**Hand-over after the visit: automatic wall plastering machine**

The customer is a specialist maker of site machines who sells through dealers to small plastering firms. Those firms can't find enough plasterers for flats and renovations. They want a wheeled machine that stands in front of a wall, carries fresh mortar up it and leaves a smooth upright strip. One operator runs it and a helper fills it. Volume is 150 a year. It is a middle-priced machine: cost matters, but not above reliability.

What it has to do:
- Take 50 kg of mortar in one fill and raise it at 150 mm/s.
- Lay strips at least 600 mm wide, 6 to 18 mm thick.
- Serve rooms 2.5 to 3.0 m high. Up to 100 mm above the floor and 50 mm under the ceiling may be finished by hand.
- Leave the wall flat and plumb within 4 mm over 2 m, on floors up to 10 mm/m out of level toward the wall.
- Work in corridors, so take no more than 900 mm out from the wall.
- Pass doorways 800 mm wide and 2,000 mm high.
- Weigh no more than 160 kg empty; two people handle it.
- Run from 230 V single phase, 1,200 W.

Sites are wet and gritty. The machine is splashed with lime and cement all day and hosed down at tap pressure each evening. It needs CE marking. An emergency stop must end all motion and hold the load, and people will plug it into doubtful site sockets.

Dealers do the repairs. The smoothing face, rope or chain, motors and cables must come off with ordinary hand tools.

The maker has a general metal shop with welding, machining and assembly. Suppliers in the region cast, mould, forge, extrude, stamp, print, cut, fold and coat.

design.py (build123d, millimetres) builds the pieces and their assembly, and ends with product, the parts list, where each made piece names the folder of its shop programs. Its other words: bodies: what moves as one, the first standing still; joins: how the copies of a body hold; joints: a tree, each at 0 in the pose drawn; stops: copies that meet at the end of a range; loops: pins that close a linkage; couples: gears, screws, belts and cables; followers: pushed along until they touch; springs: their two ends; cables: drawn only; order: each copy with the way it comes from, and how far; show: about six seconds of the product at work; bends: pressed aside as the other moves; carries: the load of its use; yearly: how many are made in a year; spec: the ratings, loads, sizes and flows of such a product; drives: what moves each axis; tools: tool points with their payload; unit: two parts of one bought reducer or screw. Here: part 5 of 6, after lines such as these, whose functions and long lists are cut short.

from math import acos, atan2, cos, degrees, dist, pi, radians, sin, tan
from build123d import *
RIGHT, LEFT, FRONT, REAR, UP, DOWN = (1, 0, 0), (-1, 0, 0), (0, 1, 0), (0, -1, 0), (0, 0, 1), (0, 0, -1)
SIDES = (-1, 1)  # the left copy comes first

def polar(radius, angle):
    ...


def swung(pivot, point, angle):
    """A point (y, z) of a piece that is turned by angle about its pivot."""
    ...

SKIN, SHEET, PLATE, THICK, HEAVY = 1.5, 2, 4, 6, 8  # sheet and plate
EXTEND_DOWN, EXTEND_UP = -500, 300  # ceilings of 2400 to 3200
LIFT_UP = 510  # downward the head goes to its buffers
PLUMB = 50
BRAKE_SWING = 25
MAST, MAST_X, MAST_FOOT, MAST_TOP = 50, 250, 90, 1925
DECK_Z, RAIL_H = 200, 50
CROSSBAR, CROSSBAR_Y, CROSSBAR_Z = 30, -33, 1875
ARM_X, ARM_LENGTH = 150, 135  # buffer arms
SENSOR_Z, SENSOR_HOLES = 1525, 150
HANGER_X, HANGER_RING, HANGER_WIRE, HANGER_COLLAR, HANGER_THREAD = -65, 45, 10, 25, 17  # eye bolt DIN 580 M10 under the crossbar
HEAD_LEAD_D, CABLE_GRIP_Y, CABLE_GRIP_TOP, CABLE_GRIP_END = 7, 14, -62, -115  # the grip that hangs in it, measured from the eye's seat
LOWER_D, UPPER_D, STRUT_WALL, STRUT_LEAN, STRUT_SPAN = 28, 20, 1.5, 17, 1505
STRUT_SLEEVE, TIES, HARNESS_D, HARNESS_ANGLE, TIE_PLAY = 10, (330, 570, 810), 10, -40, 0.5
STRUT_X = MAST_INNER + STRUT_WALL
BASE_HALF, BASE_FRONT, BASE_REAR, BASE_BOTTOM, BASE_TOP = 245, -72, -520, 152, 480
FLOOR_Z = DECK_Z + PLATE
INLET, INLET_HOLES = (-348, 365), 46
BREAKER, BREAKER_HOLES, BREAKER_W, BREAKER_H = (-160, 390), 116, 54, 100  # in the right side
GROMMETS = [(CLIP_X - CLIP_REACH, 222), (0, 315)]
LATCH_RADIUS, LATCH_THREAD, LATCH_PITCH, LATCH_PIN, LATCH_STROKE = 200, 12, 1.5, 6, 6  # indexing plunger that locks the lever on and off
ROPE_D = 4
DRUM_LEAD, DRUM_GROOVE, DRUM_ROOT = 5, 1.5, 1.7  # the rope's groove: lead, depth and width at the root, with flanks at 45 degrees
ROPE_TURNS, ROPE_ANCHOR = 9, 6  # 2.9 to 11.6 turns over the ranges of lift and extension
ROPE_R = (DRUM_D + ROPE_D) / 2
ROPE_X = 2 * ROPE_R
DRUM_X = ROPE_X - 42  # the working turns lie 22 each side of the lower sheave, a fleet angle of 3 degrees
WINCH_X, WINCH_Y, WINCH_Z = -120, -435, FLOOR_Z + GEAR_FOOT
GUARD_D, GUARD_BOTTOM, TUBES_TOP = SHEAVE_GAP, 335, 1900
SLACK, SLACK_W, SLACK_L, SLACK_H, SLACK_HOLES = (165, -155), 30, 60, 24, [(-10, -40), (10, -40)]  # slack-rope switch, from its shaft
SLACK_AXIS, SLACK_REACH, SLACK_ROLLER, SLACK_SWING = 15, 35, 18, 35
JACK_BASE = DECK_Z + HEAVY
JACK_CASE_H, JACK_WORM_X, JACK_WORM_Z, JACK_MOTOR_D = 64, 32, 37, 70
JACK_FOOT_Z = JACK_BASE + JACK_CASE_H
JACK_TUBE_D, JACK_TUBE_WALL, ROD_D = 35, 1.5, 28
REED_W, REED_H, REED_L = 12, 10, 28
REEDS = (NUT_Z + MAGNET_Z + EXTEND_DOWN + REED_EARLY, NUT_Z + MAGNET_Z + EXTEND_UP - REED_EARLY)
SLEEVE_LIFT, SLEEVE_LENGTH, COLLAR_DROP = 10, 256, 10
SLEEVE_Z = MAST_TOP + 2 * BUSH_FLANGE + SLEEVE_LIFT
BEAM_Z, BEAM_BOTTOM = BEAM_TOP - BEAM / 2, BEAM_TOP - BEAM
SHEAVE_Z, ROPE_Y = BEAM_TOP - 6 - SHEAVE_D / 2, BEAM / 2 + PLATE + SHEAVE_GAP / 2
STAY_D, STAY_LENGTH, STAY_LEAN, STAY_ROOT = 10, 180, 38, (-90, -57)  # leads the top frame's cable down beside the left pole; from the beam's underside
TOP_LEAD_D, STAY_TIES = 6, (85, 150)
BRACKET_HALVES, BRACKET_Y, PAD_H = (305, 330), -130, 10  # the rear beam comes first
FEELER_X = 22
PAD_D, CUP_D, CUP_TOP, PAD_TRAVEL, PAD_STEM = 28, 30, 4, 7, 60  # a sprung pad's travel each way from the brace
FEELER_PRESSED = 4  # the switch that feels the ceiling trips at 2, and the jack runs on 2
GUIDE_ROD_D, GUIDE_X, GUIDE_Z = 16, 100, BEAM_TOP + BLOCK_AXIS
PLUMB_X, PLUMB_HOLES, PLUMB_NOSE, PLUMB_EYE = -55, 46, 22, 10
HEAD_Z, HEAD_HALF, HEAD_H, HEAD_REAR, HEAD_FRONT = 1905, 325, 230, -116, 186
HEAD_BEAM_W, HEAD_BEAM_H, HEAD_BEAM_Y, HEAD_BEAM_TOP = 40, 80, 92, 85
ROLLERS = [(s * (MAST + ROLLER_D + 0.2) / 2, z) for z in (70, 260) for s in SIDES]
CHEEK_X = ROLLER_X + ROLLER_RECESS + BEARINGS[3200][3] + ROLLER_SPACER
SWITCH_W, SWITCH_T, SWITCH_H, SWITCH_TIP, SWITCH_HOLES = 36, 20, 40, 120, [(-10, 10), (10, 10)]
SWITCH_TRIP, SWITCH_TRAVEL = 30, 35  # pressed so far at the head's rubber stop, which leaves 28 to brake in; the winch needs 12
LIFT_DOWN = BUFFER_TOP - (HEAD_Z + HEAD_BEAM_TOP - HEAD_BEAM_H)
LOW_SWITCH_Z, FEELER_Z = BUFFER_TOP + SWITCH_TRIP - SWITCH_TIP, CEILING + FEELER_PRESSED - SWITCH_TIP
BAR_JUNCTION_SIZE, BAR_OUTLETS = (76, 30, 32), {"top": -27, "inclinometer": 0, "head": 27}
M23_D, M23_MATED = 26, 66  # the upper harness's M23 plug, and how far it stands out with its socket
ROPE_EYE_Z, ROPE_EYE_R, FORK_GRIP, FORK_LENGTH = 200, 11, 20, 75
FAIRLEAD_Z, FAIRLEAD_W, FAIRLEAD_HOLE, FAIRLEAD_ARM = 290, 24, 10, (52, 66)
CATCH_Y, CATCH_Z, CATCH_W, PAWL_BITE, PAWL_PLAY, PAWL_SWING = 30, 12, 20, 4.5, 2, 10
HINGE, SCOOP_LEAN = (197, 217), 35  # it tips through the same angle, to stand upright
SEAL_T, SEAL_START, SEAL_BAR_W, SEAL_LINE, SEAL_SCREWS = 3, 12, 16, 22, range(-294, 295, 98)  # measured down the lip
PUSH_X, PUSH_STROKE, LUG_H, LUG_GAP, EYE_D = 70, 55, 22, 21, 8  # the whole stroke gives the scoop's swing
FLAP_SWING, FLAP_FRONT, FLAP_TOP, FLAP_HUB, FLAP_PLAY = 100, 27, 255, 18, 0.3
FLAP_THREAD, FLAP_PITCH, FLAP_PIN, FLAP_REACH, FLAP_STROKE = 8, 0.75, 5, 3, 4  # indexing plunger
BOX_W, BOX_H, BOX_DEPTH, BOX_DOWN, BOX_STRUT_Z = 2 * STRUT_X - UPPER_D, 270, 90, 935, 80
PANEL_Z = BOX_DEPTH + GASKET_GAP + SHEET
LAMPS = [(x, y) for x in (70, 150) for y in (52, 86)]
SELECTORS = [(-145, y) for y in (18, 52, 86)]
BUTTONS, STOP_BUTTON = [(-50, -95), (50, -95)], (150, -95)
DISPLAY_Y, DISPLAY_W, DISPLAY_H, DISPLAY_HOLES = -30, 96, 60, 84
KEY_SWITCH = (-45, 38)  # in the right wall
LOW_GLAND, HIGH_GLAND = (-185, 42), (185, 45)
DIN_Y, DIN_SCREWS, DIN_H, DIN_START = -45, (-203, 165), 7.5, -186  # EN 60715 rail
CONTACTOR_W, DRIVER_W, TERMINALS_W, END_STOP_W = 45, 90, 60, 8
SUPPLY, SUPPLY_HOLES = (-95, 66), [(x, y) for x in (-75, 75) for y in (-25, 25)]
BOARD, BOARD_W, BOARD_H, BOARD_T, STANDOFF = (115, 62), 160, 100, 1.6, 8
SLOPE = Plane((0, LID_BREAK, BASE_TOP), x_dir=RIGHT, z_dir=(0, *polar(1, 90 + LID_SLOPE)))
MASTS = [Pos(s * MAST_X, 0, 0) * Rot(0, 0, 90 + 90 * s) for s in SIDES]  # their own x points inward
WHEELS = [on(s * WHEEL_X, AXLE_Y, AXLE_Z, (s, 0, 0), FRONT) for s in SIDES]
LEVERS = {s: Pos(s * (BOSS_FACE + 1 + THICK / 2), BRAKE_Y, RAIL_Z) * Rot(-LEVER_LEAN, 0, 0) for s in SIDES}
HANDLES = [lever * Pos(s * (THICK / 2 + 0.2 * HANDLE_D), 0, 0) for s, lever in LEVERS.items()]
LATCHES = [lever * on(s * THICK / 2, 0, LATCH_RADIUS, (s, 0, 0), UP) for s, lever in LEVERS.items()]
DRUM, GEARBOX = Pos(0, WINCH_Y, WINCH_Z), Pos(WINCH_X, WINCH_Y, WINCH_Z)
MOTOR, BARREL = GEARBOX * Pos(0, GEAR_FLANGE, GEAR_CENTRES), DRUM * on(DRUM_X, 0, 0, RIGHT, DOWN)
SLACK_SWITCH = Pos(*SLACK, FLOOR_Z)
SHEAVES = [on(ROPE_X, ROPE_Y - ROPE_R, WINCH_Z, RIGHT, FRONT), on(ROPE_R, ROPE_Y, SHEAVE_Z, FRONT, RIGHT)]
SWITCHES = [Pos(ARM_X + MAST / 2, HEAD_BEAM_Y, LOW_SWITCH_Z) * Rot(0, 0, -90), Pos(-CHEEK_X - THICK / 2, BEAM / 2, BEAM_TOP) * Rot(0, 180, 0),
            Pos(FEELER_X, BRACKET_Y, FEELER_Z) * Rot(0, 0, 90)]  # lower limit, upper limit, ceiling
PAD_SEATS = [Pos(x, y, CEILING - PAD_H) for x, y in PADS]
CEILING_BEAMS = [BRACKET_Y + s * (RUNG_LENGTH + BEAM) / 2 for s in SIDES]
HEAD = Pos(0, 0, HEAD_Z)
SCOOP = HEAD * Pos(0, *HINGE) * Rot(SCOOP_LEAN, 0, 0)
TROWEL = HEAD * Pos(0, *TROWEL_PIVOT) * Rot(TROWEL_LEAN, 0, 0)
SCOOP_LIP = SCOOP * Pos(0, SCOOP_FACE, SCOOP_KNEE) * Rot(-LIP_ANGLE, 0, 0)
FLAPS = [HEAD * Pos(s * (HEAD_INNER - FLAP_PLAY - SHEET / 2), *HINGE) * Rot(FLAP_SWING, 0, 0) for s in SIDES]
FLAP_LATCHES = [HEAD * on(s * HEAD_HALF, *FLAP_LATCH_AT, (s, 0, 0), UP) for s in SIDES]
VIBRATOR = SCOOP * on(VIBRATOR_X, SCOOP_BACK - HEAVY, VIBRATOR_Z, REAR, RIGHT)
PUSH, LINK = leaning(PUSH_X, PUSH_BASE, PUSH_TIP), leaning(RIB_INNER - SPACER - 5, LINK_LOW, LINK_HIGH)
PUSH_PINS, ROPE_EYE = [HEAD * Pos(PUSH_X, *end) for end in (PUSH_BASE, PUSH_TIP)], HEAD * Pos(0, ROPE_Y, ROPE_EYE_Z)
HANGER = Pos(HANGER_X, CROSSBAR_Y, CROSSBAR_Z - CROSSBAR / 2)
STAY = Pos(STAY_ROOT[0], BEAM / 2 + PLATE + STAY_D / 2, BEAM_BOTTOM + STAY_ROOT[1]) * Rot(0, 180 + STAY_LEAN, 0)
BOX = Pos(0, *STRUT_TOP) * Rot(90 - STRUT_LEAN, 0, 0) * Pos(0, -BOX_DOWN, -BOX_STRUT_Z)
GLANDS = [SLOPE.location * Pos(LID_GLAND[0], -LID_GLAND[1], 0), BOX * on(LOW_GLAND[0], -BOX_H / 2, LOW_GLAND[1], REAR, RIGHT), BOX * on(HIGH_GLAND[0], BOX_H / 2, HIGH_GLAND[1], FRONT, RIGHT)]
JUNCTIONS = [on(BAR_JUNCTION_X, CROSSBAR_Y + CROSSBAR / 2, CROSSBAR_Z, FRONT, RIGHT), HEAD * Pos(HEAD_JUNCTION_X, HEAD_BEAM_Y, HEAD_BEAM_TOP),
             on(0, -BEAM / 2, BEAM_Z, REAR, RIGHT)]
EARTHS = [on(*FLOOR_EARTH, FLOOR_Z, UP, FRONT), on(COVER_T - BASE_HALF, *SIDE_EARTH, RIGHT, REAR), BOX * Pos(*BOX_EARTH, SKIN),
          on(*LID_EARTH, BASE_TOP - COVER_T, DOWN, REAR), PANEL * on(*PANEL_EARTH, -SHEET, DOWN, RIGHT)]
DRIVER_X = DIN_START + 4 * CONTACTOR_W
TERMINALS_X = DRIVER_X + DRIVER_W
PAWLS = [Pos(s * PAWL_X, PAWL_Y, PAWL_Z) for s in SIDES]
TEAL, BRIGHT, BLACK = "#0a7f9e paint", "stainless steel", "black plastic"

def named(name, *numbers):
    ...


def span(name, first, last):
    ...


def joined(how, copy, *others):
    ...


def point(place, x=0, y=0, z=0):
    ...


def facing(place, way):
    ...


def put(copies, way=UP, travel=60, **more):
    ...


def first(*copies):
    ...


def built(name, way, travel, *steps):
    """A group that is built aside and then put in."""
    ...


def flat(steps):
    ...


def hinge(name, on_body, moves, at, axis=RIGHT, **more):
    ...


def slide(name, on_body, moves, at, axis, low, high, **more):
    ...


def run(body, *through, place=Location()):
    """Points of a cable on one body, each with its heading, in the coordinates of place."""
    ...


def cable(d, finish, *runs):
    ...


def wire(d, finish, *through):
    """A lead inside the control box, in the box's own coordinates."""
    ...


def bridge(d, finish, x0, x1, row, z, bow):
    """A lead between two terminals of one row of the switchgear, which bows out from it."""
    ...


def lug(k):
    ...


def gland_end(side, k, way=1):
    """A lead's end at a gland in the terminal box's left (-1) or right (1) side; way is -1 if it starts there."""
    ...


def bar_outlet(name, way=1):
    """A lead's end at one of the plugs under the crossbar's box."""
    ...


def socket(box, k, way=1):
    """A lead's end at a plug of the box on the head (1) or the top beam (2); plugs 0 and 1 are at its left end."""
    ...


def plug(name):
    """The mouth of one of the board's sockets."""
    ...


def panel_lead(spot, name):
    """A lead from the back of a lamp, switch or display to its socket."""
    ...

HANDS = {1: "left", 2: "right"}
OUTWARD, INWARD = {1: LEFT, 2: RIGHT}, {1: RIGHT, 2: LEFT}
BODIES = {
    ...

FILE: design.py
    "ceiling bracket": ["Rear ceiling beam-1", "Front ceiling beam-1", "Deck-1", "Plumb actuator-1", "Feeler tab-1", "Limit switch-3", *span("Tube cap", 3, 6), *span("Pad spring", 1, 4),
                        *span("Rod clip", 1, 4), *named("Switch screw", 5, 6), *named("Rivet nut", 16, 17), *span("Edge guard", 1, 4),
                        *[copy for name in ("Pad rung", "Guide rod", "Plumb screw") for copy in named(name, 1, 2)]],
    **{f"pad {k}": [f"{name}-{k}" for name in ("Pad cup", "Ceiling pad", "Pad screw", "Pad nut")] for k in range(1, 5)},
    **{f"{hand} sleeve": [f"Sleeve-{k}", f"Sleeve collar-{k}", f"Keeper pad-{k + 2}", f"Pawl pad-{k}", f"Pawl screw-{k}", f"Pawl spacer-{k}", f"Pawl stop screw-{k}", f"Bush screw-{k + 2}",
                          *span("Mast bush", 2 * k + 1, 2 * k + 2)] for k, hand in HANDS.items()},
    **{f"{hand} pawl": [f"Pawl-{k}"] for k, hand in HANDS.items()},
    "head": ["Head beam-1", "Left side plate-1", "Right side plate-1", "Rope lug-1", "Fairlead-1", "Fork screw-1", "Junction box-1", "Clevis screw-1", *named("Clevis washer", 1, 3),
             *named("Clevis nut", 1, 3), *named("Cheek", 1, 2), *named("Rod lug", 1, 2), *named("Junction screw", 5, 6), *span("Head pivot screw", 1, 4), *span("Pivot nut", 1, 4),
             *[copy for name in ("Pivot washer", "Side stop screw", "Side latch") for copy in named(name, 1, 2)],
             *named("Catch", 1, 2), *named("Small rivet nut", 7, 8), *[copy for name in ("spacer", "inner ring", "screw", "nut") for copy in span("Roller " + name, 1, 8)]],
    **{f"roller {k}": [f"Roller-{k}", f"Roller outer ring-{k}"] for k in range(1, 9)},
    "scoop": ["Scoop-1", "Stiffener-1", "Vibrator pad-1", "Vibrator-1", "Clevis screw-2", "Clevis washer-2", "Clevis nut-2", "Link screw-2", "Link spacer-2", *named("Scoop rib", 1, 2),
              *named("Rod lug", 3, 4), *named("Pivot bush", 3, 4), *span("Vibrator screw", 1, 4), *span("Wedge washer", 5, 8),
              "Trowel seal-1", "Seal bar-1", *span("Seal screw", 1, len(SEAL_SCREWS)), *span("Seal nut", 1, len(SEAL_SCREWS))],
    **{f"{hand} side": [f"Folding side-{k}"] for k, hand in HANDS.items()},
    **{f"{hand} side latch": [f"Side latch pin-{k}"] for k, hand in HANDS.items()},
    "trowel": ["Trowel back-1", "Trowel blade-1", "Stiffener-2", "Link screw-1", "Link spacer-1", *named("Trowel rib", 1, 2), *named("Pivot bush", 5, 6),
               *span("Blade stud", 1, 10), *span("Blade nut", 1, 10)],
    "rope fork": ["Rope fork-1"],
    "link": ["Link sleeve-1", *named("Eye bolt", 1, 2), *named("Link nut", 1, 2)],
    "scoop actuator": ["Scoop actuator-1"],
    "scoop rod": ["Scoop rod-1"],
    "lower plunger": ["Switch plunger-1"],
    "upper plunger": ["Switch plunger-2"],
    "ceiling plunger": ["Switch plunger-3"],
    "slack lever": ["Slack lever-1"],
}

JOINS = [
    # TIG welds in stainless steel
    *joined("weld", "Foot beam-1", "Jack plate-1", "Rope keeper-1", *named("Mast", 1, 2), *named("Arm post", 1, 2), *named("Sheave cheek", 1, 2)),
    *joined("weld", "Crossbar-1", "Tube stay-1", *named("Crossbar lug", 1, 2)),
    *joined("weld", "Rope guard-1", "Tube stay-1", *named("Sheave cheek", 1, 2)),
    *joined("weld", "Mast-1", "Crossbar lug-1", "Keeper pad-1", "Sensor pad-1"),
    *joined("weld", "Mast-2", "Crossbar lug-2", "Keeper pad-2"),
    *[[f"Buffer arm-{k}", f"Arm post-{k}", "weld"] for k in HANDS],
    *[[f"Lower strut-{k}", f"Strut collar-{k}", "weld"] for k in HANDS],
    *[join for k in HANDS for join in joined("weld", f"Sleeve-{k}", f"Sleeve collar-{k}", f"Keeper pad-{k + 2}", f"Pawl pad-{k}")],
    # MIG welds in mild steel
    *[join for k in HANDS for join in joined("weld", f"Chassis rail-{k}", "Front tube-1", "Rear tube-1", f"Axle-{k}", f"Brake boss-{k}", f"Stop pin-{k}", "Floor plate-1")],
    *joined("weld", "Floor plate-1", "Front tube-1", "Rear tube-1", *named("Strut post", 1, 2)),
    *[[f"Brake lever-{k}", f"Brake shoe-{k}", "weld"] for k in HANDS],
    *[join for k in HANDS for join in joined("weld", f"Drum flange-{k}", "Drum shaft-1", "Drum barrel-1")],
    *joined("weld", "Top beam-1", "Rod seat-1", "Sheave plate-1", "Sheave hood-1", "Stay lug-1", *named("Top socket", 1, 2), *named("Top arm", 1, 2), *named("Brace", 1, 2)),
    *[join for k in HANDS for join in joined("weld", f"Arm rib-{k}", "Top beam-1", f"Top arm-{k}")],
    *joined("weld", "Stay lug-1", "Stay-1"),
    *joined("weld", "Base front-1", "Motor hood-1"),
    *joined("weld", "Brace collar-1", *named("Brace", 1, 2)),
    *[join for beam in ("Rear", "Front") for join in joined("weld", f"{beam} ceiling beam-1", "Deck-1", *named("Pad rung", 1, 2))],
    *joined("weld", "Deck-1", "Feeler tab-1"),
    *joined("weld", "Rope lug-1", "Fairlead-1"),
    *joined("weld", "Head beam-1", "Left side plate-1", "Right side plate-1", "Rope lug-1", *named("Cheek", 1, 2), *named("Catch", 1, 2), *named("Rod lug", 1, 2)),
    *joined("weld", "Scoop-1", "Stiffener-1", "Vibrator pad-1", *named("Scoop rib", 1, 2)),
    *joined("weld", "Stiffener-1", *named("Scoop rib", 1, 2), *named("Rod lug", 3, 4)),
    *joined("weld", "Trowel back-1", "Stiffener-2", *named("Trowel rib", 1, 2)),
    *joined("weld", "Stiffener-2", *named("Trowel rib", 1, 2)),
    # pressed in
    *[[f"Tube insert-{k + 1}", tube, "press"] for k, tube in enumerate(named("Mast", 1, 2) + named("Buffer arm", 1, 2))],
    *[[f"Tube cap-{k + 1}", tube, "press"] for k, tube in enumerate(["Top beam-1"] * 2 + ["Rear ceiling beam-1", "Front ceiling beam-1"] * 2)],
    *[[f"Pivot bush-{k + 1}", seat, "press"] for k, seat in enumerate(named("Brake lever", 1, 2) + named("Scoop rib", 1, 2) + named("Trowel rib", 1, 2))],
    *[join for k in HANDS for join in joined("press", f"Wheel hub-{k}", *span("Wheel outer ring", 2 * k - 1, 2 * k))],
    *[join for k in HANDS for join in joined("press", f"Sheave-{k}", *span("Sheave outer ring", 2 * k - 1, 2 * k))],
    *[[f"Roller-{k}", f"Roller outer ring-{k}", "press"] for k in range(1, 9)],
    *joined("press", "Jack output-1", "Hub pin-1"),
    *joined("press", "Lever handle-2", "Lever grip-1"),
    *joined("press", "Base front-1", *span("Cover nut", 1, 7)),
    *joined("press", "Left base side-1", "Cover nut-8", *named("Inlet nut", 1, 2)),
    *joined("press", "Right base side-1", "Cover nut-9", *named("Inlet nut", 3, 4)),
    *joined("press", "Base rear-1", *span("Cover nut", 10, 12)),
    *joined("press", "Scoop-1", *span("Seal nut", 1, len(SEAL_SCREWS))),
    *joined("press", "Trowel blade-1", *span("Blade stud", 1, 10)),
    *joined("press", "Control tray-1", *span("Box nut", 1, 4), *span("Lip nut", 1, 4), *span("Standoff", 1, 6)),
    *joined("press", "Rope guard-1", *named("Guard bush", 1, 2)),
    *[[f"Earth stud-{k + 1}", sheet, "press"] for k, sheet in enumerate(("Floor plate-1", "Left base side-1", "Control tray-1", "Base lid-1", "Control panel-1"))],
    *[[f"Rivet nut-{k + 1}", tube, "crimp"] for k, tube in enumerate(named("Buffer arm", 1, 2, 1, 2) + ["Top beam-1"] * 2 + named("Chassis rail", *[1] * 3, *[2] * 3) + ["Rear tube-1"] * 3
                                                                     + ["Rear ceiling beam-1"] * 2)],
    *[[f"Small rivet nut-{k + 1}", tube, "crimp"] for k, tube in enumerate(["Buffer arm-2"] * 2 + ["Top beam-1"] * 2 + ["Crossbar-1"] * 2 + ["Head beam-1"] * 2
                                                                           + ["Top beam-1"] * 2 + ["Foot beam-1"])],
    *joined("crimp", "Crossbar-1", "Hanger nut-1"),
    # wound, hung, tied and stuck on
    *joined("linked", "Hanger eye-1", "Cable grip-1"),
    *joined("linked", "Drum barrel-1", "Rope coil-1"),
    *joined("tie", "Upper strut-2", *span("Cable tie", 1, 3)),
    *joined("tie", "Stay-1", *named("Stay tie", 1, 2)),
    *joined("glue", "Control tray-1", *span("Corner seal", 1, 4)),
    *joined("glue", "Control panel-1", "Gasket-1"),
    *joined("glue", "Rear ceiling beam-1", *span("Edge guard", 1, 4)),
    *[join for k in HANDS for join in joined("tie", f"Reed tie-{k}", "Jack tube-1", f"Reed switch-{k}")],
]

SLEEVE_TRAVEL = (-SLEEVE_LIFT, LIFT_UP + EXTEND_UP)
JOINTS = [
    slide("extension", "frame", "extension", (0, 0, MAST_TOP), UP, EXTEND_DOWN, EXTEND_UP),
    slide("plumb", "extension", "ceiling bracket", (0, BRACKET_Y, GUIDE_Z), FRONT, -PLUMB, PLUMB),
    slide("lift", "frame", "head", (0, 0, HEAD_Z), UP, LIFT_DOWN, LIFT_UP + EXTEND_UP, after={"extension": EXTEND_UP}),
    hinge("rope fork", "head", "rope fork", point(ROPE_EYE), slack=True),
    hinge("scoop", "head", "scoop", point(SCOOP), LEFT, range=[0, SCOOP_LEAN]),
    hinge("trowel", "head", "trowel", point(TROWEL), LEFT),
    hinge("link", "trowel", "link", point(LINK)),
    hinge("actuator swing", "head", "scoop actuator", point(PUSH)),
    slide("actuator stroke", "scoop actuator", "scoop rod", point(PUSH), facing(PUSH, UP), 0, PUSH_STROKE),
    hinge("drum", "frame", "drum", point(DRUM), LEFT),
    hinge("winch rotor", "frame", "winch rotor", point(MOTOR), FRONT),
    hinge("jack spindle", "frame", "jack spindle", (0, 0, JACK_FOOT_Z), UP),
    hinge("lower sheave", "frame", "lower sheave", point(SHEAVES[0]), LEFT),
    hinge("upper sheave", "extension", "upper sheave", point(SHEAVES[1]), FRONT),
    *[slide(f"{hand} sleeve", "frame", f"{hand} sleeve", point(MASTS[k - 1], z=SLEEVE_Z), UP, *SLEEVE_TRAVEL) for k, hand in HANDS.items()],
    *[hinge(f"{hand} pawl", f"{hand} sleeve", f"{hand} pawl", point(PAWLS[k - 1]), LEFT, range=[0, PAWL_SWING]) for k, hand in HANDS.items()],
    *[hinge(f"roller {4 * side + k + 1}", "head", f"roller {4 * side + k + 1}", point(HEAD, s * MAST_X, y, z)) for side, s in enumerate(SIDES) for k, (y, z) in enumerate(ROLLERS)],
    *[hinge(f"{hand} brake", "frame", f"{hand} brake", point(LEVERS[SIDES[k - 1]]), range=[0, BRAKE_SWING], after={f"{hand} latch": LATCH_STROKE},
            holds_by=[f"Latch pin-{k}", f"{hand.title()} base side-1"]) for k, hand in HANDS.items()],
    *[slide(f"{hand} latch", f"{hand} brake", f"{hand} latch", point(LATCHES[k - 1]), OUTWARD[k], 0, LATCH_STROKE) for k, hand in HANDS.items()],
    *[hinge(f"{hand} side", "head", f"{hand} side", point(FLAPS[k - 1]), LEFT, range=[0, FLAP_SWING], after={f"{hand} side latch": FLAP_STROKE},
            holds_by=[f"Side latch pin-{k}", f"Folding side-{k}"]) for k, hand in HANDS.items()],
    *[slide(f"{hand} side latch", "head", f"{hand} side latch", point(FLAP_LATCHES[k - 1]), OUTWARD[k], 0, FLAP_STROKE) for k, hand in HANDS.items()],
    *[hinge(f"{hand} wheel", "frame", f"{hand} wheel", point(WHEELS[k - 1]), after={f"{hand} brake": BRAKE_SWING}) for k, hand in HANDS.items()],
    slide("lower plunger", "frame", "lower plunger", point(SWITCHES[0], 0, SWITCH_T / 2, SWITCH_TIP), DOWN, 0, SWITCH_TRAVEL),
    slide("upper plunger", "extension", "upper plunger", point(SWITCHES[1], 0, SWITCH_T / 2, SWITCH_TIP), UP, 0, SWITCH_TRAVEL),
    # the ceiling holds pads and plunger down, and the taut rope holds the lever up
    slide("ceiling plunger", "ceiling bracket", "ceiling plunger", point(SWITCHES[2], 0, SWITCH_T / 2, SWITCH_TIP), UP, FEELER_PRESSED - SWITCH_TRAVEL, FEELER_PRESSED, holds_by="load"),
    *[slide(f"pad {k}", "ceiling bracket", f"pad {k}", point(seat), UP, -PAD_TRAVEL, PAD_TRAVEL, holds_by="load") for k, seat in enumerate(PAD_SEATS, 1)],
    hinge("slack lever", "frame", "slack lever", point(SLACK_SWITCH, z=SLACK_AXIS), LEFT, range=[0, SLACK_SWING], holds_by="load"),
]


def both(name, ways=OUTWARD, travel=60, each=1, start=0):
    """Steps for the left and the right copies of a piece."""
    return [put(span(name, start + each * (k - 1) + 1, start + each * k), ways[k], travel) for k in HANDS]


def sheave_steps(k, way, out):
    """A sheave with its bearings goes between its cheeks from way, and its pin from out."""
    back = tuple(-v for v in out)
    return [*built(f"sheave {k}", way, 180, first(f"Sheave-{k}"),
                   put([f"Sheave outer ring-{2 * k - 1}", f"Sheave inner ring-{2 * k - 1}"], back, 30), put([f"Sheave outer ring-{2 * k}", f"Sheave inner ring-{2 * k}"], out, 30)),
            put(span("Sheave shim", 2 * k - 1, 2 * k), way, 120), put(f"Sheave pin-{k}", out, 50), put(f"Pin clip-{k}", facing(SHEAVES[k - 1], REAR), 30)]


def earth_steps(k):
    return [put(f"Earth stud-{k}", facing(EARTHS[k - 1], DOWN)), *[put(f"{name}-{k}", facing(EARTHS[k - 1], UP), 110) for name in ("Lock washer", "Earth lug", "Earth nut")]]


SCOOP_REAR, TROWEL_REAR, BOX_OUT, BOX_IN = facing(SCOOP, REAR), facing(TROWEL, REAR), facing(BOX, UP), facing(BOX, DOWN)
BOX_UP, BOX_LOW, LIP_OUT, LIP_IN = facing(BOX, FRONT), facing(BOX, REAR), facing(SCOOP_LIP, FRONT), facing(SCOOP_LIP, REAR)
# Screws in tapped holes, and the lead nut in the jack rod, go in with thread-locking compound; bolts across tubes are pins, whose lock nuts are only snugged.
# Studs, nuts and screws through the control box's walls go in with sealant; lamps, switches and display bring their own gaskets.
ORDER = flat([
    # the mast frame is welded in its jig
    first("Foot beam-1"), put("Jack plate-1"), put("Rope keeper-1"), put(named("Sheave cheek", 1, 2)), put(named("Arm post", 1, 2), DOWN),
    put(named("Buffer arm", 1, 2), FRONT), both("Mast"), both("Keeper pad", INWARD), put("Sensor pad-1", RIGHT),
    built("crossbar", REAR, 150, first("Crossbar-1"), both("Crossbar lug"), put("Tube stay-1")),
    put("Rope guard-1", UP, 1620),
    put("Guard bush-1", UP, 30), {"put": ["Guard bush-2"], "path": [(0, 0, -25), (0, 80, 0)]}, put(named("Rivet nut", 1, 2)), put(named("Buffer", 1, 2)), put(named("Buffer screw", 1, 2)),
    put(named("Rivet nut", 3, 4), DOWN), put(named("Bumper", 1, 2), DOWN), put(named("Buffer screw", 3, 4), DOWN),
    put(named("Small rivet nut", 1, 2), RIGHT), put("Small rivet nut-11"), put("Cord clip-1"), put("Clip screw-1"), put(named("Small rivet nut", 5, 6), FRONT),
    put(named("Tube insert", 1, 2), DOWN), put(named("Tube insert", 3, 4), FRONT),
    [built(f"{hand} foot", DOWN, 90, first(f"Levelling foot-{k}"), put(f"Jam nut-{k}", UP, 90)) for k, hand in HANDS.items()],
    [built(f"{hand} gauge", FRONT, 60, first(f"Gauge bolt-{k}"), put(f"Jam nut-{k + 2}", REAR, 60)) for k, hand in HANDS.items()],
    put("Inclinometer-1", RIGHT), put(named("Sensor screw", 1, 2), RIGHT), put("Crossbar box-1", FRONT), put(named("Junction screw", 3, 4), FRONT),
    put("Hanger nut-1", DOWN), put("Hanger eye-1", DOWN), {"put": ["Cable grip-1"], "path": [(0, 0, 13), (0, 60, 0)]}, sheave_steps(1, REAR, RIGHT),
    # the jack
    built("jack drive", UP, 200, first("Jack motor-1", "Jack output-1"), put("Jack foot-1"), put(span("Foot screw", 1, 4), UP, 80)), put(span("Wedge washer", 1, 4), UP, 200), put(span("Jack screw", 1, 4), UP, 200),
    built("spindle", UP, 1700, first("Lead screw-1", "Lead nut-1"), put("Screw guide-1"), put("Guide screw-1"), put("Jack rod-1", UP, 380)),
    put("Hub pin-1", FRONT, 40), put("Jack tube-1", UP, 2600), put("Set screw-1", LEFT, 20), put("Set screw-2", RIGHT, 20), put("Jack bush-1", UP, 1000), put("Keeper screw-1", RIGHT, 30),
    put(named("Reed switch", 1, 2), REAR, 30), {"put": named("Reed tie", 1, 2), "in_place": "tied"},
    # the chassis with the winch
    put(span("Frame sleeve", 1, 4), REAR, 120),
    built("chassis", REAR, 250, first("Front tube-1", "Rear tube-1"), both("Chassis rail"), both("Axle"), both("Brake boss"), both("Stop pin"), put("Floor plate-1"), put(named("Strut post", 1, 2)),
          both("Rivet nut", each=3, start=6), put(span("Rivet nut", 13, 15), REAR), earth_steps(1)),
    put(span("Frame washer", 1, 4), FRONT, 20), put(span("Frame bolt", 1, 4), FRONT, 110), put(span("Frame washer", 5, 8), REAR, 30), put(span("Frame nut", 1, 4), REAR, 30),
    put(["Limit switch-1", "Switch plunger-1"], RIGHT), put(named("Switch screw", 1, 2), RIGHT),
    put("Terminal box-1"), put(named("Junction screw", 1, 2)), put("Bearing stool-1"), put(["Slack switch-1", "Slack lever-1"]), put(named("Switch screw", 7, 8)),
    built("winch", UP, 300,
          first("Drum shaft-1"), put("Drum flange-1", RIGHT, 140), put("Drum barrel-1", RIGHT, 140), put("Drum flange-2", RIGHT, 80), {"put": ["Rope coil-1"], "in_place": "wound"},
          put("Drum key-1"), put(["Pillow block-1", "Pillow insert-1"], RIGHT), put("Set screw-3"), put(["Gear case-1", "Worm wheel-1", "Worm-1"], LEFT, 140), put("Shaft circlip-1", LEFT, 30),
          put(["Winch motor-1", "Winch rotor-1"], FRONT), put(span("Motor bolt", 1, 4), REAR, 24)),
    put(span("Gearbox bolt", 1, 4), DOWN), [{"put": named("Gearbox nut", 2 * k - 1, 2 * k), "path": [(0, 0, 16), (20 * SIDES[k - 1], 0, 0), (0, 0, 300)]} for k in HANDS],
    put(named("Pillow bolt", 1, 2), UP, 90), put(named("Pillow nut", 1, 2), DOWN),
    # covers, brakes and wheels
    built("base front", UP, 300, first("Base front-1"), put("Motor hood-1", FRONT),
          both("Cover nut", INWARD, 20, 2), put(span("Cover nut", 5, 7), DOWN, 20), put(named("Grommet", 1, 2), FRONT, 20)),
    built("left side", LEFT, 120, first("Left base side-1"), put("Cover nut-8", FRONT, 20), put(named("Inlet nut", 1, 2), RIGHT, 20), put("Mains inlet-1", LEFT), put(named("Inlet screw", 1, 2), LEFT), earth_steps(2)),
    built("right side", RIGHT, 120, first("Right base side-1"), put("Cover nut-9", FRONT, 20), put(named("Inlet nut", 3, 4), LEFT, 20), put("Breaker-1", RIGHT, 90), put(named("Inlet screw", 3, 4), RIGHT)),
    both("Cover screw", each=5),
    built("base rear", REAR, 60, first("Base rear-1"), put(span("Cover nut", 10, 12), facing(SLOPE.location, DOWN), 20)), put(span("Cover screw", 14, 18), REAR),
    built("lid", UP, 300, first("Base lid-1"), put("Gland-1", facing(GLANDS[0], UP)), put("Gland nut-1", facing(GLANDS[0], DOWN), 30), earth_steps(4)),
    put(span("Cover screw", 11, 13)), put(span("Cover screw", 19, 21), facing(SLOPE.location, UP)),
    [built(f"{hand} wheel", OUTWARD[k], 100, first(f"Wheel hub-{k}", f"Tyre-{k}"), put([f"Wheel outer ring-{2 * k - 1}", f"Wheel inner ring-{2 * k - 1}"], INWARD[k]),
           put([f"Wheel outer ring-{2 * k}", f"Wheel inner ring-{2 * k}"], OUTWARD[k])) for k, hand in HANDS.items()],
    both("Wheel circlip", travel=30),
    [built(f"{hand} brake", OUTWARD[k], 120, first(f"Brake lever-{k}"), put(f"Brake shoe-{k}", OUTWARD[k]), put(f"Pivot bush-{k}", INWARD[k]), put(f"Lever handle-{k}", OUTWARD[k]),
           put(span("Lever screw", 2 * k - 1, 2 * k), OUTWARD[k]), put([f"Latch-{k}", f"Latch pin-{k}"], OUTWARD[k])) for k, hand in HANDS.items()],
    both("Pivot screw", travel=90), put("Lever grip-1", facing(HANDLES[1], UP), 150),
    # extensions, head and sleeves go on from above
    [built(f"{hand} extension", UP, 760, first(f"Extension-{k}"), put(f"Slide plug-{k}", DOWN), put(f"Bush screw-{k + 4}", INWARD[k])) for k, hand in HANDS.items()],
    put(named("Mast bush", 1, 2), UP, 950), both("Bush screw", INWARD),
    built("head", UP, 1050,
          first("Head beam-1"), put("Rope lug-1", LEFT, 340), put("Fairlead-1"), put(named("Cheek", 1, 2)), put(named("Catch", 1, 2), REAR), put(named("Rod lug", 1, 2)), put("Left side plate-1", LEFT), put("Right side plate-1", RIGHT),
          both("Roller spacer", INWARD, each=4),
          [built(f"roller {n}", INWARD[k], 60, first(f"Roller-{n}"), put([f"Roller outer ring-{n}", f"Roller inner ring-{n}"], OUTWARD[k], 40)) for k in HANDS for n in range(4 * k - 3, 4 * k + 1)],
          both("Roller screw", INWARD, each=4), both("Roller nut", travel=20, each=4),
          put(named("Small rivet nut", 7, 8)), put("Junction box-1"), put(named("Junction screw", 5, 6)),
          put("Rope fork-1", REAR), put("Fork screw-1", LEFT, 50), put("Clevis washer-3", RIGHT, 20), put("Clevis nut-3", RIGHT, 20),
          put(["Scoop actuator-1", "Scoop rod-1"], facing(PUSH, UP)), {"put": ["Clevis screw-1"], "path": [(-44, 0, 0), (0, -400, 0)]}, put("Clevis washer-1", RIGHT, 20), put("Clevis nut-1", RIGHT, 20),
          built("trowel", FRONT, 200,
                first("Trowel back-1"), put("Stiffener-2", TROWEL_REAR), put(named("Trowel rib", 1, 2), TROWEL_REAR), both("Pivot bush", start=4),
                built("blade", facing(TROWEL, FRONT), 40, first("Trowel blade-1"), put(span("Blade stud", 1, 10), facing(TROWEL, FRONT), 20)), put(span("Blade nut", 1, 10), TROWEL_REAR, 30),
                put("Link spacer-1", LEFT, 30),
                built("link", LEFT, 40, first("Link sleeve-1"),
                      [built(f"link end {k}", facing(LINK, way), 30, first(f"Eye bolt-{k}"), put(f"Link nut-{k}", facing(LINK, back), 30)) for k, way, back in ((1, DOWN, UP), (2, UP, DOWN))]),
                put("Link screw-1", LEFT, 30)),
          put(named("Pivot washer", 1, 2), DOWN, 150), [{"put": [f"Head pivot screw-{k + 2}"], "path": [(-60 * SIDES[k - 1], 0, 0), (0, -45, 0), (0, 0, 400)]} for k in HANDS], both("Pivot nut", start=2),
          built("scoop", facing(SCOOP, FRONT), 150,
                first("Scoop-1"), put("Stiffener-1", SCOOP_REAR), put(named("Scoop rib", 1, 2), SCOOP_REAR), put(named("Rod lug", 3, 4), SCOOP_REAR), put("Vibrator pad-1", SCOOP_REAR),
                both("Pivot bush", start=2), put("Vibrator-1", SCOOP_REAR), put(span("Wedge washer", 5, 8), SCOOP_REAR), put(span("Vibrator screw", 1, 4), SCOOP_REAR),
                put(span("Seal nut", 1, len(SEAL_SCREWS)), LIP_IN, 20), put("Trowel seal-1", LIP_OUT), put("Seal bar-1", LIP_OUT), put(span("Seal screw", 1, len(SEAL_SCREWS)), LIP_OUT)),
          put(named("Folding side", 1, 2), UP, 450), both("Head pivot screw", INWARD), both("Pivot nut"), both("Side stop screw"),
          [put([f"Side latch-{k}", f"Side latch pin-{k}"], OUTWARD[k]) for k in HANDS], put("Clevis screw-2", LEFT, 50), put("Clevis washer-2", RIGHT, 20), put("Clevis nut-2", RIGHT, 20),
          put("Link spacer-2", facing(LINK, UP), 30), {"put": ["Link screw-2"], "path": [(-45, 0, 0), (0, -400, 0)]}),
    [built(f"{hand} sleeve", UP, 920, first(f"Sleeve-{k}"), put(f"Sleeve collar-{k}"), put([f"Keeper pad-{k + 2}", f"Pawl pad-{k}"], INWARD[k]),
           put(f"Mast bush-{2 * k + 1}", DOWN), put(f"Mast bush-{2 * k + 2}"), put([f"Bush screw-{k + 2}", f"Pawl stop screw-{k}"], INWARD[k])) for k, hand in HANDS.items()],
    both("Pawl", INWARD, 30), both("Pawl spacer", INWARD, 30), both("Pawl screw", INWARD, 30),
    # top frame and ceiling bracket
    built("top frame", UP, 300,
          first("Top beam-1"), put(["Rod seat-1", *named("Top socket", 1, 2)], DOWN), put(named("Arm rib", 1, 2), REAR), put(named("Top arm", 1, 2)),
          put("Sheave plate-1", FRONT), put("Sheave hood-1", FRONT), put("Stay lug-1", FRONT), put("Stay-1", FRONT),
          put(named("Brace", 1, 2), DOWN), put("Brace collar-1", DOWN), both("Tube cap"), sheave_steps(2, DOWN, FRONT), put(named("Small rivet nut", 3, 4), FRONT), put(named("Small rivet nut", 9, 10), REAR),
          put(named("Rivet nut", 5, 6), DOWN), put(named("Bumper", 3, 4), DOWN), put(named("Buffer screw", 5, 6), DOWN),
          put(["Limit switch-2", "Switch plunger-2"], FRONT), put(named("Switch screw", 3, 4), FRONT), put("Junction box-2", REAR, 160), put(named("Junction screw", 7, 8), REAR)),
    both("Top bolt", travel=80), both("Top nut", INWARD, 30), put("Rod bolt-1", LEFT, 50), put("Top nut-3", RIGHT, 30), put("Eye spacer-1"),
    built("ceiling bracket", UP, 120,
          first("Rear ceiling beam-1"), put(["Deck-1", *named("Pad rung", 1, 2)], FRONT), put("Front ceiling beam-1", FRONT), put("Feeler tab-1", DOWN),
          both("Tube cap", each=2, start=2), put(named("Rivet nut", 16, 17), REAR), [put(span(name, 1, 4), UP, 80) for name in ("Pad spring", "Pad cup", "Ceiling pad", "Pad screw")],
          put(span("Pad nut", 1, 4), DOWN), put(["Limit switch-3", "Switch plunger-3"], DOWN, 130), put(named("Switch screw", 5, 6), LEFT),
          put(named("Linear block", 1, 2), DOWN), put(named("Guide rod", 1, 2), REAR, 260), put(span("Rod clip", 1, 4), UP, 40),
          put(["Plumb actuator-1", "Plumb rod-1"], REAR, 160), put(named("Plumb screw", 1, 2), REAR), put(span("Edge guard", 1, 4))),
    put(span("Block screw", 1, 8), DOWN), put("Plumb bolt-1", UP, 80), put("Wide washer-1", DOWN), put("Top nut-4", DOWN),
    # struts and controls
    [built(f"{hand} strut", OUTWARD[k], 10, first(f"Lower strut-{k}"), put(f"Strut collar-{k}", BOX_UP), put(f"Upper strut-{k}", BOX_UP, 90),
           put(f"Collar bolt-{k}", INWARD[k]), put(f"Collar nut-{k}", OUTWARD[k], 30)) for k, hand in HANDS.items()],
    both("Strut washer", travel=20, each=2), both("Strut bolt", travel=30, each=2), both("Strut nut", INWARD, 30, 2),
    built("control box", BOX_OUT, 150,
          first("Control tray-1"), {"put": span("Corner seal", 1, 4), "in_place": "poured"}, both("Box nut", INWARD, 20, 2), put(named("Lip nut", 1, 2), BOX_UP, 20), put(named("Lip nut", 3, 4), BOX_LOW, 20), put(span("Standoff", 1, 6), BOX_IN, 20),
          put("Gland-2", BOX_LOW), put("Gland nut-2", BOX_UP, 20), put("Gland-3", BOX_UP), put("Gland nut-3", BOX_LOW, 20),
          built("switchgear", BOX_OUT, 120, first("DIN rail-1"),
                [put(copy, RIGHT, 420) for copy in ("End stop-1", "Contactor-1", "Reversing contactor-1", "Jack driver-1", "Terminal strip-1", "End stop-2")], put(named("Clamp screw", 1, 2), BOX_OUT)),
          put(named("Rail screw", 1, 2), BOX_IN), put(named("Rail nut", 1, 2), BOX_OUT, 110), earth_steps(3), put("Power supply-1", BOX_OUT, 110), put(span("Supply screw", 1, 4), BOX_IN),
          put("Control board-1", BOX_OUT, 14), put(span("Board screw", 1, 6), BOX_OUT, 110)),
    both("Strut sleeve", each=2), both("Box washer", each=2), both("Box screw", each=2), put("Key switch-1", RIGHT), {"put": ["Panel nut-11"], "path": [(-45, 0, 0), facing(BOX, (0, 0, 120))]},
    built("panel", BOX_OUT, 80,
          first("Control panel-1"), put(named("Panel handle", 1, 2), BOX_OUT), put(span("Handle screw", 1, 4), BOX_IN),
          put([*span("Lamp", 1, 4), *span("Selector", 1, 3), *named("Push button", 1, 2), "Stop button-1", "Display-1"], BOX_OUT), put(span("Panel nut", 1, 10), BOX_IN),
          put(named("Display screw", 1, 2), BOX_IN), earth_steps(5), put("Gasket-1", BOX_IN)),
    put(named("Lip screw", 1, 2), BOX_LOW), put(named("Lip screw", 3, 4), BOX_UP), {"put": span("Cable tie", 1, 3) + named("Stay tie", 1, 2), "in_place": "tied"},
])

# Supply rails and what they feed
#   230 V 16 A, from the inlet straight to the breaker in the base's side (C10, 30 mA, also the isolator), then through the terminal box and the strut harness to
#       the power supply (1.8 A), and through the main contactors K0 and K1, in series, and the reversing pair K2 (up) and K3 (down) to the winch motor (5.5 A, 22 A starting).
#       K2 and K3 are interlocked mechanically, and each coil is fed through the other's normally closed auxiliary.
#       One pole of each feeds the main winding and lifts the brake, which a current relay drops in 30 ms; two crossed poles reverse the auxiliary winding.
#       Chassis, inlet wall, lid, control tray and panel are earthed at studs of their own; mast frame and other covers through bare, bolted faces.
#   24 V 14.6 A, from the power supply through the fuse terminals:
#       always: the board, lamps, inclinometer and switches (0.5 A), and through stop button and key switch the coils of K0 and K1;
#       through K0 and K1: the jack's driver, which starts the motor softly, works its brake, and trips at 14 A (4000 N) only if the jack is blocked;
#       and the board's drive rail, with a DRV8871 bridge each for the plumb and scoop actuators (2 A each) and a MOSFET for the vibrator (2.5 A).
#       While the jack runs, the controller keeps these three off.
#   5 V 0.5 A, on the board: the controller and the display.
#   The upper harness takes the pairs of both actuators and the vibrator, and the cores of inclinometer, upper limit switch and ceiling switch, to the crossbar box's M23 plug (8 A a contact).
#       Each of that box's M12 outlets has a coding of its own: A (4 A) for the inclinometer, T (12 A) for the head's lead, Y for the top lead.
#       Both leads end in Y-coded plugs, whose power contacts (6 A) carry the motors, the switches' 24 V and K2's coil; the other switch cores lie on the signal contacts (0.5 A).
#   Two hard-wired chains lie ahead of the controller, so that the head always hangs on a taut rope:
#       down: slack-rope switch and lower limit switch feed K3's coil, and through the lower reed switch release the jack downward;
#       up: the upper limit switch feeds K2's coil, and through the upper reed switch and the ceiling switch releases the jack upward.
#   The ceiling switch opens when the pads' springs press with 1840 N, whatever hangs on the rope; its second contact tells the board "braced".
#       Unbraced, the controller only inches the head, and runs neither strip nor plumb actuator.
#   With the drum braked, the jack moves the head twice as far as the extension, at 40 mm/s; the winch needn't follow it.
#   The board switches the coils of K2 and K3, the driver's two direction inputs and their four lamps, reads selectors and buttons through a shift register,
#       and reads the inclinometer and all six switches. The selectors must be held to run.
#   The stop button drops K0 and K1: all drives lose their power, both brakes close, and the controller waits for the start button.
#       It knows the stop by its dead drive rail, and takes no start until the mirror auxiliaries show that both contactors have dropped.
SHEATH, LIVE, NEUTRAL, EARTH, PLUS, MINUS = "black rubber", "brown plastic", "blue plastic", "#7fb800 plastic", "red plastic", BLACK
ROPE_LOW, SHEAVE_Y, STRUT_SIDE = WINCH_Z - ROPE_R, ROPE_Y - ROPE_R, BOX_W / 2 - 7
STRIP, K0, K1, K2, K3 = TERMINALS_X, *[DIN_START + k * CONTACTOR_W for k in range(4)]
SUPPLY_END, LOW_ROW, HIGH_ROW = SUPPLY[0] + 100, DIN_Y - 28, DIN_Y + 28
ROPE_OFF, REED_Y = DRUM_X + ROPE_ANCHOR + ROPE_TURNS * DRUM_LEAD, -JACK_TUBE_D / 2 - 6
HARNESS_X, HARNESS_Z = swung((STRUT_X, BOX_STRUT_Z), ((UPPER_D + HARNESS_D) / 2 + TIE_PLAY, 0), HARNESS_ANGLE)
UNDER_BAR, STAY_LEAD = (CROSSBAR_Y + 6, CROSSBAR_Z - (CROSSBAR + HARNESS_D) / 2 - 1), (STAY_D + TOP_LEAD_D) / 2 + TIE_PLAY

CABLES = [
    # the lift rope: from the drum under the lower sheave, up the guard, over the upper sheave and down through the head's fairlead to its fork
    cable(ROPE_D, "zinc steel", run("drum", ((ROPE_OFF, WINCH_Y, ROPE_LOW), FRONT)),
          run("frame", ((ROPE_OFF - 1.5, WINCH_Y + 80, ROPE_LOW), FRONT), ((ROPE_X, SHEAVE_Y, ROPE_LOW), FRONT),
              ((ROPE_X, *swung((SHEAVE_Y, WINCH_Z), (0, -ROPE_R), 45)), (0, 1, 1)), ((ROPE_X, ROPE_Y, WINCH_Z), UP), ((ROPE_X, ROPE_Y, TUBES_TOP), UP)),
          run("extension", *[((ROPE_R + polar(ROPE_R, a)[0], ROPE_Y, SHEAVE_Z + polar(ROPE_R, a)[1]), (polar(1, a + 90)[0], 0, polar(1, a + 90)[1])) for a in range(0, 181, 45)]),
          run("head", ((0, ROPE_Y, FAIRLEAD_Z), DOWN), place=HEAD), run("rope fork", ((0, 0, FORK_LENGTH), DOWN), place=ROPE_EYE)),
    # in the base: from the inlet to the breaker; then breaker, winch motor, jack motor, switches and earths, all to the terminal box
    cable(8, SHEATH, run("frame", ((26 - BASE_HALF, *INLET), RIGHT), ((-192, -354, 395), UP), ((-160, -358, 425), RIGHT), ((40, -330, 425), (1, 0.5, 0)),
                         ((BASE_HALF - 70, BREAKER[0], BREAKER[1] + 30), RIGHT))),
    cable(8, SHEATH, run("frame", ((BASE_HALF - 70, BREAKER[0], BREAKER[1] - 30), LEFT), ((140, -240, 340), REAR), ((140, -335, 280), DOWN)), gland_end(1, 0)),
    cable(10, SHEATH, run("frame", ((WINCH_X + 44, -256, 428), RIGHT), ((70, -290, 370), (1, -0.2, -0.6)), ((135, -315, 285), DOWN)), gland_end(1, 1)),
    cable(8, SHEATH, run("frame", ((JACK_WORM_X - 30, -200, JACK_BASE + JACK_WORM_Z), LEFT), ((-58, -205, 241), LEFT), ((-86, -232, 241), REAR)), gland_end(-1, 3)),
    cable(5, SHEATH, run("frame", ((ARM_X + 35, HEAD_BEAM_Y - SWITCH_W / 2, LOW_SWITCH_Z + 25), REAR), ((180, 42, 95), UP), ((178, 40, 182), UP),
                         *[((GROMMETS[0][0], y, DECK_Z + 3.8), REAR) for y in (10, -10)], *[((GROMMETS[0][0], BASE_FRONT + y, GROMMETS[0][1]), REAR) for y in (8, -12)],
                         ((196, -200, 238), REAR)), gland_end(1, 2)),
    cable(5, SHEATH, run("frame", ((SLACK[0], SLACK[1] + 10 - SLACK_L, FLOOR_Z + 14), REAR), ((150, -248, 238), (-1, -1, 0.3))), gland_end(1, 3)),
    cable(3.5, SHEATH, run("frame", ((0, REED_Y, REEDS[1] - REED_L / 2), DOWN), ((0, REED_Y, REEDS[0] + REED_L / 2), DOWN))),
    cable(5, SHEATH, run("frame", ((0, REED_Y - 4, REEDS[0] - 9), REAR), *[((GROMMETS[1][0], BASE_FRONT + y, GROMMETS[1][1]), REAR) for y in (8, -12)],
                         ((-35, -165, 265), (-1, -1, -0.8)), ((-102, -255, 232), REAR)), gland_end(-1, 2)),
    cable(3.5, EARTH, lug(1), run("frame", ((-48, -410, 214), FRONT), ((-58, -354, 218), (-1, 1, 0)), ((-84, -347, 232), UP)), gland_end(-1, 0)),
    cable(3.5, EARTH, lug(2), run("frame", ((-226, -315, 340), (0.3, -0.4, -1)), ((-218, -332, 262), DOWN), ((-180, -346, 236), RIGHT)), gland_end(-1, 0)),
    cable(3.5, EARTH, lug(4), run("frame", ((20, -285, 410), (-0.4, -0.5, -1)), ((-40, -352, 298), (-1, 0, -1)), ((-86, -353, 258), DOWN)), gland_end(-1, 0)),
    # the lower harness (16 x 1.5 mm2, all cores rated 500 V), along the left strut, and the upper one (14 x 0.5 mm2), tied along the right strut
    cable(13, SHEATH, gland_end(-1, 1, -1), run("frame", ((-150, -326, 240), LEFT), ((-204, -362, 296), UP)),
          run("frame", ((0, 0, -9), UP), ((0, 0, 29), UP), place=GLANDS[0]),
          run("frame", ((-STRUT_SIDE, -380, 66), FRONT), ((-STRUT_SIDE, -280, 66), FRONT), ((LOW_GLAND[0], -164, LOW_GLAND[1]), FRONT), ((LOW_GLAND[0], -130, LOW_GLAND[1]), FRONT),
              ((-151, -97, 22), RIGHT), ((-100, -108, 22), RIGHT), ((STRIP - 25, -108, 22), RIGHT), ((STRIP + 10, LOW_ROW, 22), FRONT), place=BOX)),
    cable(HARNESS_D, SHEATH, run("frame", ((STRIP + 50, HIGH_ROW, 30), FRONT), ((HIGH_GLAND[0], 45, 40), FRONT), ((HIGH_GLAND[0], 124, HIGH_GLAND[1]), FRONT), ((HIGH_GLAND[0], 166, HIGH_GLAND[1]), FRONT),
                          ((STRUT_X, 255, 57), (0.5, 1, 0.25)), *[((HARNESS_X, y, HARNESS_Z), FRONT) for y in (315, *TIES, 825)], place=BOX),
          run("frame", ((232, -50, 1822), (-0.4, 0.7, 1)), ((205, -34, 1846), (-1, 0.3, 0.3)), ((150, *UNDER_BAR), LEFT), ((5, *UNDER_BAR), LEFT), ((-30, -13, 1858), (-1, 0.6, 0.5))),
          run("frame", ((BAR_JUNCTION_SIZE[0] / 2 + M23_MATED, 0, BAR_JUNCTION_SIZE[2] / 2), LEFT), place=JUNCTIONS[0])),
    cable(5, SHEATH, run("frame", ((-185, 0, SENSOR_Z + 63), UP)), bar_outlet("inclinometer")),
    cable(HEAD_LEAD_D, SHEATH, bar_outlet("head", -1), run("frame", ((-119, -7, 1813), (1, -0.2, 0.2)), ((-93, -14, 1821), (1, -0.2, 0.2))),
          run("frame", *[((0, CABLE_GRIP_Y, z), DOWN) for z in (CABLE_GRIP_TOP, CABLE_GRIP_END)], place=HANGER),
          run("frame", ((HANGER_X, CROSSBAR_Y + CABLE_GRIP_Y, 1120), DOWN), ((HANGER_X + 4, 15, 1080), FRONT)),
          run("head", ((-56, 50, 20), UP), ((-50, 66, 88), (-0.2, 1, 0.7)), place=HEAD), socket(1, 2)),
    cable(TOP_LEAD_D, SHEATH, bar_outlet("top", -1), run("frame", ((-204, 4, 1700), DOWN), ((-199, 20, 1680), (0.3, 1, 0)), ((-194, 37, 1700), UP)),
          run("extension", ((-194, 37, 2580), UP)), run("extension", *[((0, STAY_LEAD, z), DOWN) for z in (STAY_TIES[1] + 5, 10)], place=STAY),
          run("extension", ((-86, 14, 2798), REAR), ((-80, -22, 2802), (0.3, -1, 0.7))), socket(2, 0)),
    # on the top frame: the upper limit switch, the ceiling switch and the plumb actuator
    cable(5, SHEATH, socket(2, 1, -1), run("extension", ((-88, -32, 2814), DOWN), ((-97, 10, 2802), FRONT), ((-114, 27, 2814), (-1, 0.1, 0.8)), ((-160, 24, BEAM_Z), LEFT),
                                           ((SWITCH_W / 2 - CHEEK_X - THICK / 2, 30, BEAM_Z), LEFT))),
    cable(5, SHEATH, socket(2, 2, -1), run("extension", ((70, -48, 2806), (-0.2, -1, -0.8))),
          run("ceiling bracket", ((26, BRACKET_Y + 20, FEELER_Z - 22), (-0.7, -1, 0)), ((FEELER_X - SWITCH_T / 2, BRACKET_Y, FEELER_Z), UP))),
    cable(5, SHEATH, socket(2, 3, -1), run("extension", ((70, -55, 2836), REAR), ((64, -160, 2836), REAR)),
          run("ceiling bracket", ((0, CEILING_BEAMS[0], 2834), (-1, -0.7, 0)), ((-38, CEILING_BEAMS[0] - 44, 2830), (-1, -0.7, 0)), ((PLUMB_X, CEILING_BEAMS[0] - 55, GUIDE_Z - 17), UP))),
    # on the head: the vibrator and the scoop actuator
    cable(6, SHEATH, socket(1, 1, -1), run("head", ((-210, 118, 122), (0, 0.6, 1)), ((-165, 158, 190), UP), place=HEAD), run("scoop", ((-55, -30, 38), FRONT), place=VIBRATOR)),
    cable(5, SHEATH, socket(1, 3, -1), run("head", ((-10, 140, 122), (1, 0, 0.3)), place=HEAD), run("scoop actuator", ((-20, 0, 33), RIGHT), place=PUSH)),
    # in the control box: mains to K0, by its links through K1, to the winch's pair and back to the terminals
    bridge(3, LIVE, STRIP + 22, K0 + 14, 1, 39, 51), bridge(3, NEUTRAL, STRIP + 28, K0 + 23, 1, 35, 50),
    bridge(3, LIVE, K1 + 14, K2 + 14, -1, 40, 40), bridge(3, NEUTRAL, K1 + 23, K2 + 23, -1, 36, 40),
    bridge(3, LIVE, K2 + 14, K3 + 14, -1, 28, 40), bridge(3, NEUTRAL, K2 + 23, K3 + 23, -1, 24, 40),
    bridge(3, LIVE, K2 + 14, K3 + 23, 1, 44, 40), bridge(3, NEUTRAL, K2 + 23, K3 + 14, 1, 40, 40),
    bridge(3, LIVE, K3 + 14, STRIP + 4, 1, 36, 40), bridge(3, NEUTRAL, K3 + 23, STRIP + 10, 1, 32, 40),
    bridge(3, LIVE, K1 + 14, K2 + 32, -1, 32, 42), bridge(3, LIVE, K2 + 32, K3 + 32, -1, 20, 40), bridge(3, LIVE, K2 + 32, K3 + 32, 1, 28, 40),
    bridge(3, LIVE, K3 + 32, STRIP + 14, 1, 26, 41), bridge(3, NEUTRAL, K1 + 23, STRIP + 16, -1, 13, 42),
    cable(3, EARTH, lug(5), run("frame", ((124, -98, 62), DOWN), ((STRIP + 46, LOW_ROW, 36), FRONT), place=BOX)),
    cable(3, EARTH, lug(3), run("frame", ((STRIP + 50, LOW_ROW, 14), FRONT), place=BOX)),
    wire(5, SHEATH, ((K0 + 18, DIN_Y + 29, 46), FRONT), ((-95, 18, 42), RIGHT), ((SUPPLY_END - 14, 24, 40), RIGHT), ((SUPPLY_END + 2, 26, 24), DOWN), ((SUPPLY_END + 2, 26, 17), DOWN)),
    # 24 V to the fuse terminals, through K0 and K1 to the jack's driver and the board's drive rail, and back
    wire(3, PLUS, ((SUPPLY_END, 60, 17.5), UP), ((22, 40, 34), REAR), ((STRIP + 16, HIGH_ROW, 26), REAR)),
    wire(3, MINUS, ((SUPPLY_END, 70, 17.5), UP), ((27, 46, 38), REAR), ((STRIP + 22, HIGH_ROW, 30), REAR)),
    bridge(3, PLUS, STRIP + 16, K0 + 32, 1, 22, 44), bridge(3, PLUS, K1 + 32, DRIVER_X + 14, -1, 18, 42), bridge(3, MINUS, STRIP + 34, DRIVER_X + 23, -1, 38, 42),
    bridge(3, PLUS, DRIVER_X + 59, STRIP + 28, 1, 39, 44), bridge(3, MINUS, DRIVER_X + 68, STRIP + 34, 1, 35, 46), bridge(4, SHEATH, DRIVER_X + 59, STRIP + 40, -1, 28, 44),
    bridge(2, PLUS, STRIP + 46, K0 + 5, 1, 18, 46), bridge(2, PLUS, K1 + 5, STRIP + 44, -1, 34, 47),
    # the up and down chains: to each coil through the other contactor's auxiliary, and to the driver's inhibit inputs
    bridge(2, PLUS, STRIP + 48, K3 + 5, 1, 14, 48), bridge(2, PLUS, K3 + 5, K2 + 41, -1, 46, 38), bridge(2, PLUS, STRIP + 52, K2 + 5, 1, 16, 49), bridge(2, PLUS, K2 + 5, K3 + 41, -1, 44, 44),
    bridge(3.5, SHEATH, STRIP + 50, DRIVER_X + 77, -1, 26, 48),
    # the stop circuit: fuse terminal, stop button, key switch, coils of K0 and K1 and their return
    bridge(2, MINUS, K1 + 41, STRIP + 56, -1, 38, 50),
    wire(2, PLUS, ((STRIP + 54, LOW_ROW, 30), REAR), ((STOP_BUTTON[0] - 4, STOP_BUTTON[1], PANEL_Z - 40), UP)),
    wire(2, PLUS, ((STOP_BUTTON[0] + 4, STOP_BUTTON[1], PANEL_Z - 40), DOWN), ((BOX_W / 2 - 36, KEY_SWITCH[0] - 4, KEY_SWITCH[1]), RIGHT)),
    wire(2, PLUS, ((BOX_W / 2 - 36, KEY_SWITCH[0] + 4, KEY_SWITCH[1]), LEFT), ((150, 4, 14), LEFT), ((K1 + 55, 2, 12), LEFT), ((K1 + 41, DIN_Y + 29, 12), REAR)),
    # the board's leads: supply, drives, coils, sensors and the panel
    wire(5, SHEATH, ((STRIP + 5, HIGH_ROW, 14), FRONT), (plug("supply"), FRONT)),
    wire(6, SHEATH, ((STRIP + 40, HIGH_ROW, 16), FRONT), (plug("drives"), FRONT)),
    wire(4, SHEATH, (plug("sensors"), UP), ((BOARD[0] + 30, 70, 34), REAR), ((STRIP + 44, HIGH_ROW, 36), REAR)),
    *[wire(2.5, SHEATH, (plug("coils"), UP), ((30, 80, 44), (-1, -2, 0)), ((x + 40, 8, 47), (-1, -1, 0)), ((x + 40, DIN_Y + 29, 49), REAR)) for x in (K2, K3, DRIVER_X, DRIVER_X + CONTACTOR_W)],
    *[panel_lead(spot, "lamps") for spot in LAMPS],
    *[panel_lead(spot, "panel") for spot in SELECTORS + BUTTONS],
    panel_lead((0, DISPLAY_Y), "display"),
]

ROPE_TURN = 360 / (2 * pi * ROPE_R)  # degrees of drum or sheave for each mm of rope
PARKED = LIFT_DOWN + 15  # where the lower limit switch stops the head, still hanging


def hoisted(height, extension=0):
    """The head and the extension at their heights, and the idle sheaves as the rope has turned them."""
    return {"lift": height, "extension": extension, "lower sheave": (height - 2 * extension) * ROPE_TURN, "upper sheave": (height - extension) * ROPE_TURN}


def sprung(out):
    """Pads and ceiling switch, off the ceiling (1) or braced (0)."""
    return {"ceiling plunger": out * FEELER_PRESSED, **{f"pad {k}": out * PAD_TRAVEL for k in range(1, 5)}}
